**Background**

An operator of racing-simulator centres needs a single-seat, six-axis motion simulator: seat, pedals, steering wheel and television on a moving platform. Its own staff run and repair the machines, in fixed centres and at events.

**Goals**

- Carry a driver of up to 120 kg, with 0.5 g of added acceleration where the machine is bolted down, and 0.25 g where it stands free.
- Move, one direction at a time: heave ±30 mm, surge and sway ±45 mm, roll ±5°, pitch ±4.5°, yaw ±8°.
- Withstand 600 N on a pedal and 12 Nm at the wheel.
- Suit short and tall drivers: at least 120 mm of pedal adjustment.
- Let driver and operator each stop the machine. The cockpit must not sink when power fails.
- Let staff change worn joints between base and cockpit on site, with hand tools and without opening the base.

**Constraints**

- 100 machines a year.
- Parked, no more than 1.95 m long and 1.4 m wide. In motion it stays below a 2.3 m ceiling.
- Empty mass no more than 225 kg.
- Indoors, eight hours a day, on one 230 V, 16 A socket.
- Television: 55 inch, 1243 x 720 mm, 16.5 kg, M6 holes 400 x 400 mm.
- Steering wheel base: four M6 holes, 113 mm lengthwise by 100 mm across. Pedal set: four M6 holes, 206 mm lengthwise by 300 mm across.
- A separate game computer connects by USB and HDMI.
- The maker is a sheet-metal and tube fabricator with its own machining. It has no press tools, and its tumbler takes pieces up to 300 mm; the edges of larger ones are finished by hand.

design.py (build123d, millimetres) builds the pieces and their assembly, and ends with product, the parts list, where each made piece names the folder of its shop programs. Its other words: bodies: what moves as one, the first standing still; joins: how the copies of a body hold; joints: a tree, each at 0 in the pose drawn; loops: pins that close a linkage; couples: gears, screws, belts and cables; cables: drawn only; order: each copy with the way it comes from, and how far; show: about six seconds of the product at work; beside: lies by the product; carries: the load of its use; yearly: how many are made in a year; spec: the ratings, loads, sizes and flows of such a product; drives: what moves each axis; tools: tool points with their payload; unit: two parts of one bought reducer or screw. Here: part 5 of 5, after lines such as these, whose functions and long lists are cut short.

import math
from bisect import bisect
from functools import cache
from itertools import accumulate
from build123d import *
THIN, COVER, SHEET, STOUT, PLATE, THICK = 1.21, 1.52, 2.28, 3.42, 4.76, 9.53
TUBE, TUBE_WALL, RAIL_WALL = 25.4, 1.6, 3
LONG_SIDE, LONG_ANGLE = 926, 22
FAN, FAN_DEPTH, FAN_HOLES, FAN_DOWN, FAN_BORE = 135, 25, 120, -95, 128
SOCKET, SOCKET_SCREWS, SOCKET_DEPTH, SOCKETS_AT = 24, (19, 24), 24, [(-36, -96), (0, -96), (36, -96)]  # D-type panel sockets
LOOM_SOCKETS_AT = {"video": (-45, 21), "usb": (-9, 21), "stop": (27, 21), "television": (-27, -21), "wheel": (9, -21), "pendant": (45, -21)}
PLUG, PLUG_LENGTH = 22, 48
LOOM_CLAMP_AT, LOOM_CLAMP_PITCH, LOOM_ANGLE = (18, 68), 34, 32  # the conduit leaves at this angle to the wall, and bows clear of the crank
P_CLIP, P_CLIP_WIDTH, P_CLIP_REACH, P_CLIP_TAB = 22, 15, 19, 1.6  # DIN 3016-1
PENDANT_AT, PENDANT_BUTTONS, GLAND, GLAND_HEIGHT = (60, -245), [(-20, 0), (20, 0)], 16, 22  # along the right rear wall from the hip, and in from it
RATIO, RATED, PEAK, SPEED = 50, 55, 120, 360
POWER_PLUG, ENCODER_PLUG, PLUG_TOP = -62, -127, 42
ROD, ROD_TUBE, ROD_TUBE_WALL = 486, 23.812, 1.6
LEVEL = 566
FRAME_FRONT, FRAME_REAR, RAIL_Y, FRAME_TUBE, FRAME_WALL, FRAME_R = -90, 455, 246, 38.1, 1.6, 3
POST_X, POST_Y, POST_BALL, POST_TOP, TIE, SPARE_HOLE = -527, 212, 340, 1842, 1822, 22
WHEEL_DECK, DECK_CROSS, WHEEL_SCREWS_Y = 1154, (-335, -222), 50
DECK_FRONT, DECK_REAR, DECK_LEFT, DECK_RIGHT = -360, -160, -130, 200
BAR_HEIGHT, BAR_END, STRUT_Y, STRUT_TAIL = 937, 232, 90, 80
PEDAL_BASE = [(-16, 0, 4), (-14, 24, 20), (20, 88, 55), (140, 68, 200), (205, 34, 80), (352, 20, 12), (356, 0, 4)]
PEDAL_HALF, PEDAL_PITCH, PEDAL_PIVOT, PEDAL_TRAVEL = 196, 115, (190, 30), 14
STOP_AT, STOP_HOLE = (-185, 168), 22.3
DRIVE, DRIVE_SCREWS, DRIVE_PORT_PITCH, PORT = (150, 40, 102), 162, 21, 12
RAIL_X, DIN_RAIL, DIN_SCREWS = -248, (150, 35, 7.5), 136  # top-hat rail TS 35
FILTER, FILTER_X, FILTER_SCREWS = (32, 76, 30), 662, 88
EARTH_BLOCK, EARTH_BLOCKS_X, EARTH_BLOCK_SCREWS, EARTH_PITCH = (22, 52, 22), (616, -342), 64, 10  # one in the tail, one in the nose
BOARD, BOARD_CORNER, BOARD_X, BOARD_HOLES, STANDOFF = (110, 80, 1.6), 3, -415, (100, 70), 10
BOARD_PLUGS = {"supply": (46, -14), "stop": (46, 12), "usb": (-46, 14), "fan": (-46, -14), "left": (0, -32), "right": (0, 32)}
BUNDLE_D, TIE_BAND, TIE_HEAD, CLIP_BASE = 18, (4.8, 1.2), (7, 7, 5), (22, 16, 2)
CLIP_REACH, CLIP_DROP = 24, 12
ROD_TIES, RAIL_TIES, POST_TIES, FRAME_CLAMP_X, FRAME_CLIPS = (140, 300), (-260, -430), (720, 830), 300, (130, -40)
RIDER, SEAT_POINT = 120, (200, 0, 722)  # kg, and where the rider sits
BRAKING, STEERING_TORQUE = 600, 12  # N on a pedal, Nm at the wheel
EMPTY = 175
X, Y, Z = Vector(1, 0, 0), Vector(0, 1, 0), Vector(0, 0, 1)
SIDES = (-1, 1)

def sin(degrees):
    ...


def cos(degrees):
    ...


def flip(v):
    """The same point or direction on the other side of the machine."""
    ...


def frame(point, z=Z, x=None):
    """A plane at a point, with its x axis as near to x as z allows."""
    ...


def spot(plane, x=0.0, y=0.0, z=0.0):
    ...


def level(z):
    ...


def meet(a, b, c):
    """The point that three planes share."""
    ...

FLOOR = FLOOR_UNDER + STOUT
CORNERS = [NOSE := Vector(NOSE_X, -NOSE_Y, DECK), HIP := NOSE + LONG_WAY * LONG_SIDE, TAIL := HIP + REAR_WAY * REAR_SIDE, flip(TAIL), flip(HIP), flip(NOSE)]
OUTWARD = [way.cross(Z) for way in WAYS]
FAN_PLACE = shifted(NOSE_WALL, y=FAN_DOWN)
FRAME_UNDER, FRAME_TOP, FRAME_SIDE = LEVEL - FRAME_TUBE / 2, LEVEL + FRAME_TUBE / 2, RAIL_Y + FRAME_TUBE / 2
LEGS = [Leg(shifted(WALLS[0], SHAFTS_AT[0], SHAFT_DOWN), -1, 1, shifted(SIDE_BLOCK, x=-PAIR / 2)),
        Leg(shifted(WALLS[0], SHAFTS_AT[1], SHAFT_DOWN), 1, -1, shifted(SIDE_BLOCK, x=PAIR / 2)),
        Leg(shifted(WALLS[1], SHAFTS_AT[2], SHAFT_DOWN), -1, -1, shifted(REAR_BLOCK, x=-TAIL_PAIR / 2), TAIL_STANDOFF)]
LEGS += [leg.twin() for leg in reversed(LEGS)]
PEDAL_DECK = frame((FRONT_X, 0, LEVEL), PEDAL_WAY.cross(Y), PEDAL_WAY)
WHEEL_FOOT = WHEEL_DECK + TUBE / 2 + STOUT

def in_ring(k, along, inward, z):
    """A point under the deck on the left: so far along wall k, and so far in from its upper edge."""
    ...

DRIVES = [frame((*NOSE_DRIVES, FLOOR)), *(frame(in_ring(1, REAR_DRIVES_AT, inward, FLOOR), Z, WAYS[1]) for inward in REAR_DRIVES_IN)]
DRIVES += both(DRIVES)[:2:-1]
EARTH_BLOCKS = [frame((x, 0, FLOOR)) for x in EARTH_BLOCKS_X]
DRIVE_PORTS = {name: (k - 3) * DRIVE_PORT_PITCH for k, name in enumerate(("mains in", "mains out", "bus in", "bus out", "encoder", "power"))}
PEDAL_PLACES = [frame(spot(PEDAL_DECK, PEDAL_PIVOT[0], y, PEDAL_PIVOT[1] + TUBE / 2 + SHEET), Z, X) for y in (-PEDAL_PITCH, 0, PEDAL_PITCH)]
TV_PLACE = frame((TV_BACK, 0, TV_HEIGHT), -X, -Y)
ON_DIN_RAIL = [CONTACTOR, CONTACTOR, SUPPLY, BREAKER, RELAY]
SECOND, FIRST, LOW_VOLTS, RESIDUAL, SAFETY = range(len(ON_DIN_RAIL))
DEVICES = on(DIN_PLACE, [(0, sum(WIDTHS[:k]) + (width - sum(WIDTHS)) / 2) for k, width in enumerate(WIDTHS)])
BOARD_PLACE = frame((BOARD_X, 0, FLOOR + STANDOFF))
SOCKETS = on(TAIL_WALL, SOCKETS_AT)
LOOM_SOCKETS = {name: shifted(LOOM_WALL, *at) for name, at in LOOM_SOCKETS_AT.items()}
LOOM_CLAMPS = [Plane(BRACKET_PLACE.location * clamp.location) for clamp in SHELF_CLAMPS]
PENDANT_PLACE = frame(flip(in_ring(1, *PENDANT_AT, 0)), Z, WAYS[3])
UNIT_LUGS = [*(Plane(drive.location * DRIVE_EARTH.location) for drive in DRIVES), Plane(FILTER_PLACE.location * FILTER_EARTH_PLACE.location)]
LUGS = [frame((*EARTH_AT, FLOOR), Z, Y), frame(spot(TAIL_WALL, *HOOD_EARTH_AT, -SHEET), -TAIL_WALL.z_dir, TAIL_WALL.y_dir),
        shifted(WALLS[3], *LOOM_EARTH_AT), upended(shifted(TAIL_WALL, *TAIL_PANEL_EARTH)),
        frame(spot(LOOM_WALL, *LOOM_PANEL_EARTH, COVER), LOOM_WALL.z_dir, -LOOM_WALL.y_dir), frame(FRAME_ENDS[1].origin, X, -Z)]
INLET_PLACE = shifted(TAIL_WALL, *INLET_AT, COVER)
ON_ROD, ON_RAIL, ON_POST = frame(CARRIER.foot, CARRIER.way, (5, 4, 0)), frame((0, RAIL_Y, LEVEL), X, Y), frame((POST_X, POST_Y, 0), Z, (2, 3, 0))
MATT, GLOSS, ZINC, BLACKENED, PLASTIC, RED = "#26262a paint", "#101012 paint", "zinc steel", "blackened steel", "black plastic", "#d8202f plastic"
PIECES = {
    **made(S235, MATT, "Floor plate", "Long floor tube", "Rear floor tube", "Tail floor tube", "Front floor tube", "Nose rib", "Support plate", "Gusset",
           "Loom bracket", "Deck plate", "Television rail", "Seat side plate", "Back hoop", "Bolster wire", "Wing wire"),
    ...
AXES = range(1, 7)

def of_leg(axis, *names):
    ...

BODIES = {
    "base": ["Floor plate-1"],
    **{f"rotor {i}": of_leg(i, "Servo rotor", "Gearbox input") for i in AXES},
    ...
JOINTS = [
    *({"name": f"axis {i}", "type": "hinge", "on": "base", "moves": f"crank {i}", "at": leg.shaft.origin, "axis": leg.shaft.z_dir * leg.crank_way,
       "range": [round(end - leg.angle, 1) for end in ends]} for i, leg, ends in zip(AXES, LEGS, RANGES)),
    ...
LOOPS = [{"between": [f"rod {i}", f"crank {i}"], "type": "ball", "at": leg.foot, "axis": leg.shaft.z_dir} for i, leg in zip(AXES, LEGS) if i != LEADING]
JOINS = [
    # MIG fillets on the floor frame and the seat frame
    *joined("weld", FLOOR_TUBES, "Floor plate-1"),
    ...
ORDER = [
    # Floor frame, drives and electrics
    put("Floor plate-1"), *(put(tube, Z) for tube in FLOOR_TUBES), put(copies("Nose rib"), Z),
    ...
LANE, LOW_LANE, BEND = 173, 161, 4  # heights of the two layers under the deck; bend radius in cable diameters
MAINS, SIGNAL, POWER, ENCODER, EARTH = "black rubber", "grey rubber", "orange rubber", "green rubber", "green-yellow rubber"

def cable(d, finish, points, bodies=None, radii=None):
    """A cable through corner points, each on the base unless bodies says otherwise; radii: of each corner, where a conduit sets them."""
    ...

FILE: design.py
def beside(points, across, up):
    """A line that runs beside another, as the cables of a bundle do."""
    start = frame(points[0], points[1] - points[0], LOOM_CLAMPS[0].z_dir)
    gap = start.x_dir * across + start.y_dir * up
    line = [points[0] + gap]
    for a, b, c in zip(points, points[1:], [*points[2:], points[-1] * 2 - points[-2]]):
        before, after = (b - a).normalized(), (c - b).normalized()
        gap -= before * (gap.dot(before + after) / before.dot(before + after))
        line.append(b + gap)
        gap -= after * gap.dot(after)
    return line


def rise(point, z=LANE, way=Z):
    """From a terminal up to a layer."""
    return [point, point + way * ((z - point.Z) / way.Z)]


def drop(point, z=LANE, way=Z):
    return rise(point, z, way)[::-1]


def hip(inward, z=LANE):
    return meet(*(frame(CORNERS[k] - OUTWARD[k] * inward, OUTWARD[k]) for k in (0, 1)), level(z))


def port(drive, name):
    return spot(DRIVES[drive], DRIVE_PORTS[name], z=DRIVE[2] + PORT)


def motor_plug(k, at, z=LANE):
    return drop(spot(LEGS[k].servo, PLUG_TOP, z=at), z, LEGS[k].shaft.y_dir)


def board_plug(name):
    return spot(BOARD_PLACE, *BOARD_PLUGS[name], BOARD[2] + 1)


def terminal(k, end, y):
    length, _, height = ON_DIN_RAIL[k]
    return spot(DEVICES[k], end * (length / 2 - 9), y, DIN_RAIL[2] + height - 12)


def link(a, b, z=LANE):
    return [*rise(a, z), *drop(b, z)]


def filter_terminal(y):
    return Vector(FILTER_X, y, FLOOR + FILTER[2])


def behind(panel, depth, run, x=0.0, y=0.0):
    return [spot(panel, x, y, -depth), spot(panel, x, y, -depth - run)]


def mirrored(points):
    return [flip(p) for p in points]


# On the left, and mirrored on the right: mains and bus from drive to drive, and the two cables of each motor
SIDE_RUNS = [
    (7, MAINS, [*rise(port(0, "mains out")), in_ring(0, 260, 50, LANE), in_ring(0, LONG_SIDE - 42, 50, LANE), *drop(port(1, "mains in"))]),
    (7, MAINS, link(port(1, "mains out"), port(2, "mains in"), LOW_LANE + 2)),
    (4.5, SIGNAL, link(board_plug("left"), port(0, "bus in"), LOW_LANE)),
    (4.5, SIGNAL, [*rise(port(0, "bus out")), in_ring(0, 260, 58, LANE), hip(58), in_ring(1, 70, 58, LANE), *drop(port(1, "bus in"))]),
    (4.5, SIGNAL, link(port(1, "bus out"), port(2, "bus in"), LOW_LANE)),
    (5, ENCODER, [*rise(port(0, "encoder")), in_ring(0, 260, 66, LANE), in_ring(0, 478, 66, LANE), *motor_plug(0, ENCODER_PLUG)]),
    (7, POWER, [*rise(port(0, "power"), LOW_LANE + 2), in_ring(0, 260, 74, LANE), *motor_plug(0, POWER_PLUG)]),
    (5, ENCODER, [*rise(port(1, "encoder")), in_ring(1, 110, 66, LANE), hip(66), in_ring(0, 607, 66, LANE), *motor_plug(1, ENCODER_PLUG)]),
    (7, POWER, [*rise(port(1, "power")), in_ring(1, 130, 74, LANE), hip(74), *motor_plug(1, POWER_PLUG)]),
    (5, ENCODER, [*rise(port(2, "encoder"), LOW_LANE), in_ring(1, 186, 68, LOW_LANE), *motor_plug(2, ENCODER_PLUG, LOW_LANE)]),
    (7, POWER, [*rise(port(2, "power")), *motor_plug(2, POWER_PLUG)]),
]
INNER_LANE, THIRD_LANE = 102, LOW_LANE - 10
SOCKET_LEADS = [behind(socket, SOCKET_DEPTH, 36) for socket in SOCKETS]


def service_loop(y, z, end):
    """A lead from the inlet, long enough to be made off with the tail panel held aside."""
    start = behind(INLET_PLACE, 30, 30, y)
    return [*start, Vector(598, y, start[1].Z), Vector(598, y, z), *drop(end, z)]


def to_loom_socket(name, run, z, x=0.0, y=0.0):
    """From a layer down behind the loom panel."""
    socket, corner = behind(LOOM_SOCKETS[name], SOCKET_DEPTH, run, x, y)
    return [*drop(corner, z), socket]


def socket_link(a, b, run, x):
    """From one socket of the loom panel to another, on their sides that face each other."""
    return [*behind(LOOM_SOCKETS[a], SOCKET_DEPTH, run, -x), *behind(LOOM_SOCKETS[b], SOCKET_DEPTH, run, x)[::-1]]


def right_lane(z, end):
    """From the nose, round the right hip, so far along the rear wall."""
    return mirrored([in_ring(0, 365, INNER_LANE, z), hip(INNER_LANE, z), in_ring(1, end, INNER_LANE, z)])


def from_tail(lead, x, y, inward, z):
    return [*lead, Vector(x, y, lead[1].Z), Vector(x, y, z), *mirrored([in_ring(1, 455, inward, z), in_ring(1, 365, inward, z), in_ring(1, 300, 20, z)])]


def earth_way(block, row, k, z):
    """Up from one way of an earth block."""
    return rise(spot(EARTH_BLOCKS[block], row * EARTH_PITCH / 2, k * EARTH_PITCH, EARTH_BLOCK[2] - 2), z)


def to_lug(lug, z):
    return [*drop(spot(lug, 31, z=2.5), z), spot(lug, 18, z=2.5)]


IN_TAIL, IN_NOSE, EARTH_LANE, LEAD_D = 0, 1, 93, 6
# From the tail block to the two rear drives on the left, and mirrored on the right
REAR_EARTHS = [[*earth_way(IN_TAIL, row, -2, z), in_ring(1, 455, EARTH_LANE, z), in_ring(1, 320, EARTH_LANE, z), in_ring(1, 250, inward, z), *to_lug(UNIT_LUGS[k], z)]
               for k, row, inward, z in ((1, 1, 50, THIRD_LANE), (2, -1, EARTH_LANE, THIRD_LANE - 6))]
EARTH_RUNS = [
    service_loop(15, 58, spot(LUGS[0], 15, z=5)),
    [spot(LUGS[0], 19, z=2.5), *rise(spot(LUGS[0], 44, z=2.5), 63), *earth_way(IN_TAIL, 1, 0, 63)[::-1]],
    [*earth_way(IN_TAIL, 1, -1, 96), Vector(680, 58, 96), spot(LUGS[1], 17, z=48), spot(LUGS[1], 17, z=5)],
    [*earth_way(IN_TAIL, 1, 1, 82), *to_lug(UNIT_LUGS[-1], 82)],
    *REAR_EARTHS, *map(mirrored, REAR_EARTHS),
    *([*earth_way(IN_TAIL, -1, k, z), *mirrored([in_ring(1, 470, INNER_LANE, z), in_ring(1, 345, INNER_LANE, z), in_ring(1, 300, 14, z)]), *to_loom_socket(name, 27, z, y=7)]
      for name, k, z in (("television", 1, LOW_LANE - 5), ("wheel", 0, LOW_LANE + 6))),
    [*earth_way(IN_TAIL, -1, -1, LANE - 7), in_ring(1, 455, EARTH_LANE, LANE - 7), hip(EARTH_LANE + 2, LANE - 7), in_ring(0, 330, EARTH_LANE, LANE - 7), *earth_way(IN_NOSE, 1, -2, LANE - 7)[::-1]],
    *([*earth_way(IN_NOSE, -1, k, THIRD_LANE - 4), *to_lug(UNIT_LUGS[drive], THIRD_LANE - 4)] for drive, k in ((0, -2), (5, 2))),
    [*earth_way(IN_NOSE, 1, 0, THIRD_LANE - 20), *drop(terminal(LOW_VOLTS, -1, 0), THIRD_LANE - 20)],
    *([spot(panel_lug, 14, z=5), spot(panel_lug, 14, z=loop), spot(hood_lug, 11, z=loop), spot(hood_lug, 11, z=5)]
      for panel_lug, hood_lug, loop in ((LUGS[3], LUGS[1], 34), (LUGS[4], LUGS[2], 26))),
]
BASE_RUNS = [
    # Mains and earth
    *((3.5, finish, service_loop(y, 80, filter_terminal(y))) for y, finish in ((-15, "brown rubber"), (-5, "blue rubber"))),
    *((3, EARTH, run) for run in EARTH_RUNS),
    (8, MAINS, [*rise(filter_terminal(-26)), in_ring(1, 455, INNER_LANE, LANE), hip(INNER_LANE), in_ring(0, 315, INNER_LANE, LANE), *drop(terminal(FIRST, 1, -8))]),
    (5, MAINS, link(terminal(FIRST, 1, 8), terminal(LOW_VOLTS, 1, 10), LOW_LANE - 24)),
    (5, MAINS, link(terminal(FIRST, 1, 1), terminal(RESIDUAL, 1, 0), THIRD_LANE)),
    (7, MAINS, link(terminal(FIRST, -1, -7), terminal(SECOND, 1, 0), LOW_LANE - 36)),
    (7, MAINS, [*rise(terminal(SECOND, -1, -7)), Vector(-420, -50, LANE), *drop(port(0, "mains in"))]),
    (7, MAINS, [*rise(terminal(SECOND, -1, 0)), Vector(-420, 50, LANE), *drop(port(5, "mains in"))]),
    (5.5, MAINS, [*rise(terminal(RESIDUAL, -1, 0) + X * 6), *right_lane(LANE, 110), *to_loom_socket("wheel", 30, THIRD_LANE - 4, 8)]),
    (5.5, MAINS, socket_link("wheel", "television", 22, 0)),
    # 24 V, and the stop circuit
    (4, SIGNAL, link(terminal(LOW_VOLTS, -1, -10), board_plug("supply"), THIRD_LANE)),
    (4, SIGNAL, link(terminal(LOW_VOLTS, -1, 10), terminal(SAFETY, -1, -7), LOW_LANE - 24)),
    (4, SIGNAL, link(terminal(SAFETY, -1, 7), board_plug("stop"), THIRD_LANE)),
    (4, SIGNAL, link(terminal(SAFETY, -1, 0), terminal(FIRST, -1, 7), LOW_LANE)),
    (4, SIGNAL, link(terminal(SAFETY, 1, -7), terminal(SECOND, -1, 9), LOW_LANE - 18)),
    (5, SIGNAL, [*rise(terminal(SAFETY, 1, 7), THIRD_LANE), *mirrored([*(in_ring(0, run, INNER_LANE, THIRD_LANE) for run in (365, 835)), hip(14, THIRD_LANE)]),
                 *to_loom_socket("pendant", 30, THIRD_LANE, 4)]),
    (4, SIGNAL, socket_link("pendant", "stop", 16, 4)),
    *((1.6, finish, [*rise(board_plug("fan") + Y * y, LOW_LANE), *drop(spot(FAN_PLACE, -y, FAN / 2, -SHEET - 20), LOW_LANE, FAN_PLACE.y_dir)])
      for y, finish in ((-1.25, "red rubber"), (1.25, MAINS))),
    # USB to the board, and HDMI and USB to the loom panel
    (4.5, SIGNAL, [*SOCKET_LEADS[0], Vector(650, -44, SOCKET_LEADS[0][1].Z), Vector(650, -44, LOW_LANE), in_ring(1, 455, INNER_LANE, LOW_LANE), hip(INNER_LANE, LOW_LANE),
                   in_ring(0, 215, INNER_LANE, LOW_LANE), *drop(board_plug("usb"), LOW_LANE)]),
    (4.5, MAINS, [*from_tail(SOCKET_LEADS[1], 630, 6, 68, LOW_LANE), *to_loom_socket("video", 23, LOW_LANE)]),
    (3.5, MAINS, [*from_tail(SOCKET_LEADS[2], 650, 30, 60, LANE), *to_loom_socket("usb", 18, LANE)]),
]

# The cockpit's leads run in a slit conduit: from the two clamps on the hood in a free bow to rod 4, up the rod, under the seat, outside the right rail
# and up the right upright. The bow is 325 long; its ends are 183 to 303 apart, and it bends no tighter than R59.
# From the rod's upper tie it hangs in a second loop to a third clamp, screwed under the seat frame, with slack for every position of the cranks.
RISER, BEHIND_TV, UNDER_DECK = Vector(POST_X + 21, POST_Y + 30, 0), POST_X + 35, WHEEL_DECK - 20
AT_ROD, AT_TUBE, UNDER_SEAT, INSIDE_FRAME = (ROD_TUBE + BUNDLE_D) / 2, (TUBE + BUNDLE_D) / 2, FRAME_UNDER - CLIP_DROP, RAIL_Y - CLIP_REACH
BESIDE_RAIL, CONDUIT_BEND = RAIL_Y + AT_TUBE, 3.1 * BUNDLE_D
BUNDLE = [*(("base", spot(LOOM_CLAMPS[0], run, z=P_CLIP / 2)) for run in (-14, LOOM_CLAMP_PITCH + 12, LOOM_CLAMP_PITCH + 124)),
          *(("rod 4", spot(ON_ROD, *p)) for p in ((98, 0, 15), (AT_ROD, 0, ROD_TIES[0] - 35), (AT_ROD, 0, ROD_TIES[1] + 130))),
          *(("cockpit", Vector(p)) for p in ((500, 220, UNDER_SEAT - 30), (385, INSIDE_FRAME - 14, UNDER_SEAT),
                                             *((x, INSIDE_FRAME, UNDER_SEAT) for x in (FRAME_CLAMP_X + 30, FRAME_CLAMP_X - 20, -70)),
                                             (-160, BESIDE_RAIL, UNDER_SEAT - 12), (-225, BESIDE_RAIL, LEVEL),
                                             (POST_X + 36, BESIDE_RAIL, LEVEL), (POST_X + 36, BESIDE_RAIL, LEVEL + 76))),
          *(("cockpit", spot(ON_POST, AT_TUBE, z=z)) for z in (POST_TIES[0] - 22, POST_TIES[1] + 20)),
          *(("cockpit", RISER + Z * z) for z in (BAR_HEIGHT - 30, UNDER_DECK - 70))]
SPARE_PLACE = (0, 5.4)  # in the bundle: the earth wire has it up to just past the clamp on the seat frame, the pedal cable on the upright
TV_SOCKET, TV_INLET = spot(TV_PLACE, 345, -146, -10), spot(TV_PLACE, -163, -101, -5)


def to_cockpit(d, finish, place, start, end, count=len(BUNDLE)):
    """Each cable has its place in the bundle."""
    bodies, points = zip(*BUNDLE[:count])
    radii = [BEND * d] * (len(start) + 1) + [CONDUIT_BEND] * (count - 2) + [BEND * d] * (len(end) + 1)
    return cable(d, finish, [*start, *beside(list(points), *place), *end], ["base"] * len(start) + list(bodies) + ["cockpit"] * len(end), radii)


def from_plug(name):
    """Out of a plug, and over the others to the conduit's mouth."""
    socket = LOOM_SOCKETS[name]
    return [spot(socket, z=COVER + PLUG_LENGTH + run) for run in (0, 34 + LOOM_SOCKETS_AT[name][0] / 3)]


def to_television(y):
    return [Vector(BEHIND_TV, y, z) for z in (UNDER_DECK - 15, WHEEL_DECK + 25)]


def to_wheel(k):
    """Along the deck's side tube and its cross tube, and up into socket k under the nose of the wheel."""
    x, y, z = DECK_FRONT - 12 - 6 * k, RAIL_Y - 6 * k, UNDER_DECK + 2
    return [Vector(RISER.X + 6, y, z), Vector(x, y, z), *drop(Vector(x, 16 * (k - 1), WHEEL_FOOT + 6), z)]


EARTH_TAIL = [*(Vector(x, y, UNDER_SEAT + 4) for x, y in ((FRAME_CLAMP_X - 45, RAIL_Y - 16), (FRAME_CLAMP_X - 45, FRAME_SIDE), (FRAME_REAR - 35, FRAME_SIDE))),
              *drop(spot(LUGS[-1], 22, z=2.5), FRAME_UNDER - 20)]
PEDAL_LEAD = [*(spot(PEDAL_DECK, PEDAL_BASE[-1][0] + x, 150, TUBE / 2 + SHEET + 10) for x in (-2, 40)),
              *(Vector(POST_X + 26, POST_Y + 8, LEVEL + z) for z in (-90, 60)), *beside([point for _, point in BUNDLE], *SPARE_PLACE)[-4:], *to_wheel(2)]
COIL, COIL_BEND, COIL_CORNERS = 140, 85, 15  # the pendant's lead is 3 m long
PENDANT_COIL = [spot(PENDANT_PLACE, *((COIL - k * (LEAD_D + 2) / 4) * part(45 - 90 * k) / cos(45) for part in (cos, sin)), LEAD_D / 2) for k in range(COIL_CORNERS)]
PENDANT_LEAD = [*from_plug("pendant"), *PENDANT_COIL, *(spot(PENDANT_PLACE, x, z=GLAND_HEIGHT) for x in (30 - COIL, PENDANT_BUTTONS[0][0] - 11))]
CABLES = [
    *(cable(d, finish, line) for d, finish, points in SIDE_RUNS for line in (points, mirrored(points))),
    *(cable(*run) for run in BASE_RUNS),
    cable(BUNDLE_D, PLASTIC, [point for _, point in BUNDLE], [body for body, _ in BUNDLE], [CONDUIT_BEND] * len(BUNDLE)),
    # television mains, wheel mains, HDMI, wheel USB, stop button, earth, pedals
    to_cockpit(5.5, MAINS, (-2.8, -3), from_plug("television"),
               [*to_television(POST_Y + 6), Vector(BEHIND_TV, TV_INLET.Y, WHEEL_DECK + 110), Vector(BEHIND_TV, TV_INLET.Y, TV_INLET.Z), TV_INLET]),
    to_cockpit(5.5, MAINS, (2.8, -3), from_plug("wheel"), to_wheel(0)),
    to_cockpit(4.5, MAINS, (0, 1.3), from_plug("video"),
               [to_television(POST_Y + 13)[0], *(Vector(BEHIND_TV + 6, y, z) for y, z in ((POST_Y + 13, 1215), (TV_SOCKET.Y, 1215), (TV_SOCKET.Y, 1310))),
                *drop(TV_SOCKET, 1360)]),
    to_cockpit(3.5, MAINS, (-4.2, 2), from_plug("usb"), to_wheel(1)),
    to_cockpit(3.5, MAINS, (4.2, 2), from_plug("stop"),
               [Vector(x, y, UNDER_DECK + 2) for x, y in ((RISER.X + 6, RAIL_Y + 6), (STOP_AT[0], RAIL_Y + 6), (STOP_AT[0], STOP_AT[1] + 11))]),
    to_cockpit(3, EARTH, SPARE_PLACE, [*(spot(LUGS[2], 17, z=z) for z in (5, 45)), spot(LOOM_CLAMPS[0], -34, -SPARE_PLACE[1], P_CLIP / 2 - 4)], EARTH_TAIL, count=10),
    cable(3.5, MAINS, PEDAL_LEAD, ["cockpit"] * len(PEDAL_LEAD)),
    # six cores to the pendant: both channels of its stop button, and a pair that goes on to the reset button
    cable(LEAD_D, MAINS, PENDANT_LEAD, radii=[BEND * LEAD_D] * 3 + [COIL_BEND] * (COIL_CORNERS - 1) + [BEND * LEAD_D] * 2),
    *(cable(1.6, finish, [spot(PENDANT_PLACE, x - math.copysign(11, x), z=GLAND_HEIGHT + 4 * side) for x, _ in PENDANT_BUTTONS])
      for side, finish in zip(SIDES, ("red rubber", MAINS))),
]


# ======================================================================================================================
# The product
# ======================================================================================================================
POSES = [(88, 66, 52, 52, 66, 88), (2, 13, 59, 59, 13, 2), (70, 25, -42, -42, 25, 70), (0, -12, 10, 1, 50, 74), (74, 50, 1, 10, -12, 0),
         (72, -9, 44, -19, 51, 5), [leg.angle for leg in LEGS]]
CONTROLS = [{"clutch": PEDAL_TRAVEL}, {"clutch": 0, "brake": PEDAL_TRAVEL}, {"brake": 0, "throttle": PEDAL_TRAVEL},
            {"steering": -70}, {"steering": 70}, {"steering": -30}, {"steering": 0, "throttle": 0}]

product = {
    "name": "Six-axis racing simulator",
    "yearly": 100,
    "pieces": PIECES,
    "bodies": BODIES,
    "joins": JOINS,
    "joints": JOINTS,
    "loops": LOOPS,
    "couples": [{"follows": f"motor {i}", "drive": f"axis {i}", "ratio": RATIO, "between": of_leg(i, "Gearbox input", "Gearbox output"), "unit": True} for i in AXES],
    "drives": [{"joint": f"axis {i}", "by": of_leg(i, "Servo stator", "Servo rotor"), "rated": RATED, "peak": PEAK, "speed": SPEED, "brake": True} for i in AXES],
    "tools": [{"on": "Cushion-1", "at": SEAT_POINT, "payload_kg": RIDER}],
    "carries": [{"on": ["Cushion-1"], "newtons": RIDER * 15}],  # with 0.5 g added
    # 230 V, 16 A: inlet with breaker, filter, then two contactors in series for the six drives (2.5 mm2 feed, 1.5 mm2 from drive to drive, three a side).
    #   The first contactor's line terminals also feed the 24 V supply and, through the 30 mA breaker, the outlets for television and wheel.
    # 24 V, 3.8 A: the supply feeds the safety relay and the controller board; the board makes 5 V and 3.3 V, and switches the fan (0.17 A).
    # 24 V behind the safety relay, 2 A: both contactor coils, and through the board and the bus cables the drives' brake outputs (0.3 A each).
    # Motors 1 to 6: drives 1 to 6, orange cable (three phases of 0.75 mm2 for 8.4 A peak, earth and the brake pair).
    #   A full drop returns 29 J to the most loaded drive, once a second at most: its own resistor takes that.
    # Encoders 1 to 6: the encoder input of the same drive, green cable. The drives take their set points over two RS-485 buses, grey cable.
    # Stop buttons: the pendant's and the cockpit's lie in series in both channels of the safety relay, which drops contactors and brakes, and tells the board.
    #   With either plug out, the drives stay dead.
    # Reset button: on the pendant, from where all six cranks are seen; it lies in series with both contactors' mirror contacts,
    #   which share the coils' four-core leads, so a welded contactor bars the restart.
    # The PC reaches the board and the wheel by the two USB sockets, and the television by HDMI; the pedals plug into the wheel.
    # Earth, 2.5 mm2: from the inlet to the stud in the floor plate, and on to the tail's terminal block. That has one wire each to the filter, the hood,
    #   the four rear drives, both outlets and the nose's block; the nose's has one each to the two front drives and the minus of the 24 V.
    #   The motors take their earth from their drives, and television and wheel from the outlets, by the third core of their leads.
    #   The hood's outer stud is wired to the screw in the seat frame's welded insert, and each connection panel has its own stud and strap.
    #   All seats are masked, and the rails are clamped bare. Five plugs, one lug and the hood's two conduit clamps part the cockpit from the base.
    "cables": CABLES,
    "order": ORDER,
    "beside": ["Pendant box-1"],
    "show": [{"move": {**{f"axis {i}": round(angle - leg.angle, 1) for i, angle, leg in zip(AXES, pose, LEGS)}, **controls}, "seconds": 0.9}
             for pose, controls in zip(POSES, CONTROLS)],
    "spec": {"grams": EMPTY * 1000, "volts": 230, "watts": 2700,
             "loads": [{"on": "Pedal base-1", "newtons": BRAKING, "way": -X, "at": PEDAL_PLACES[1].origin}, {"joint": "steering", "newton_metres": STEERING_TORQUE}]},
}
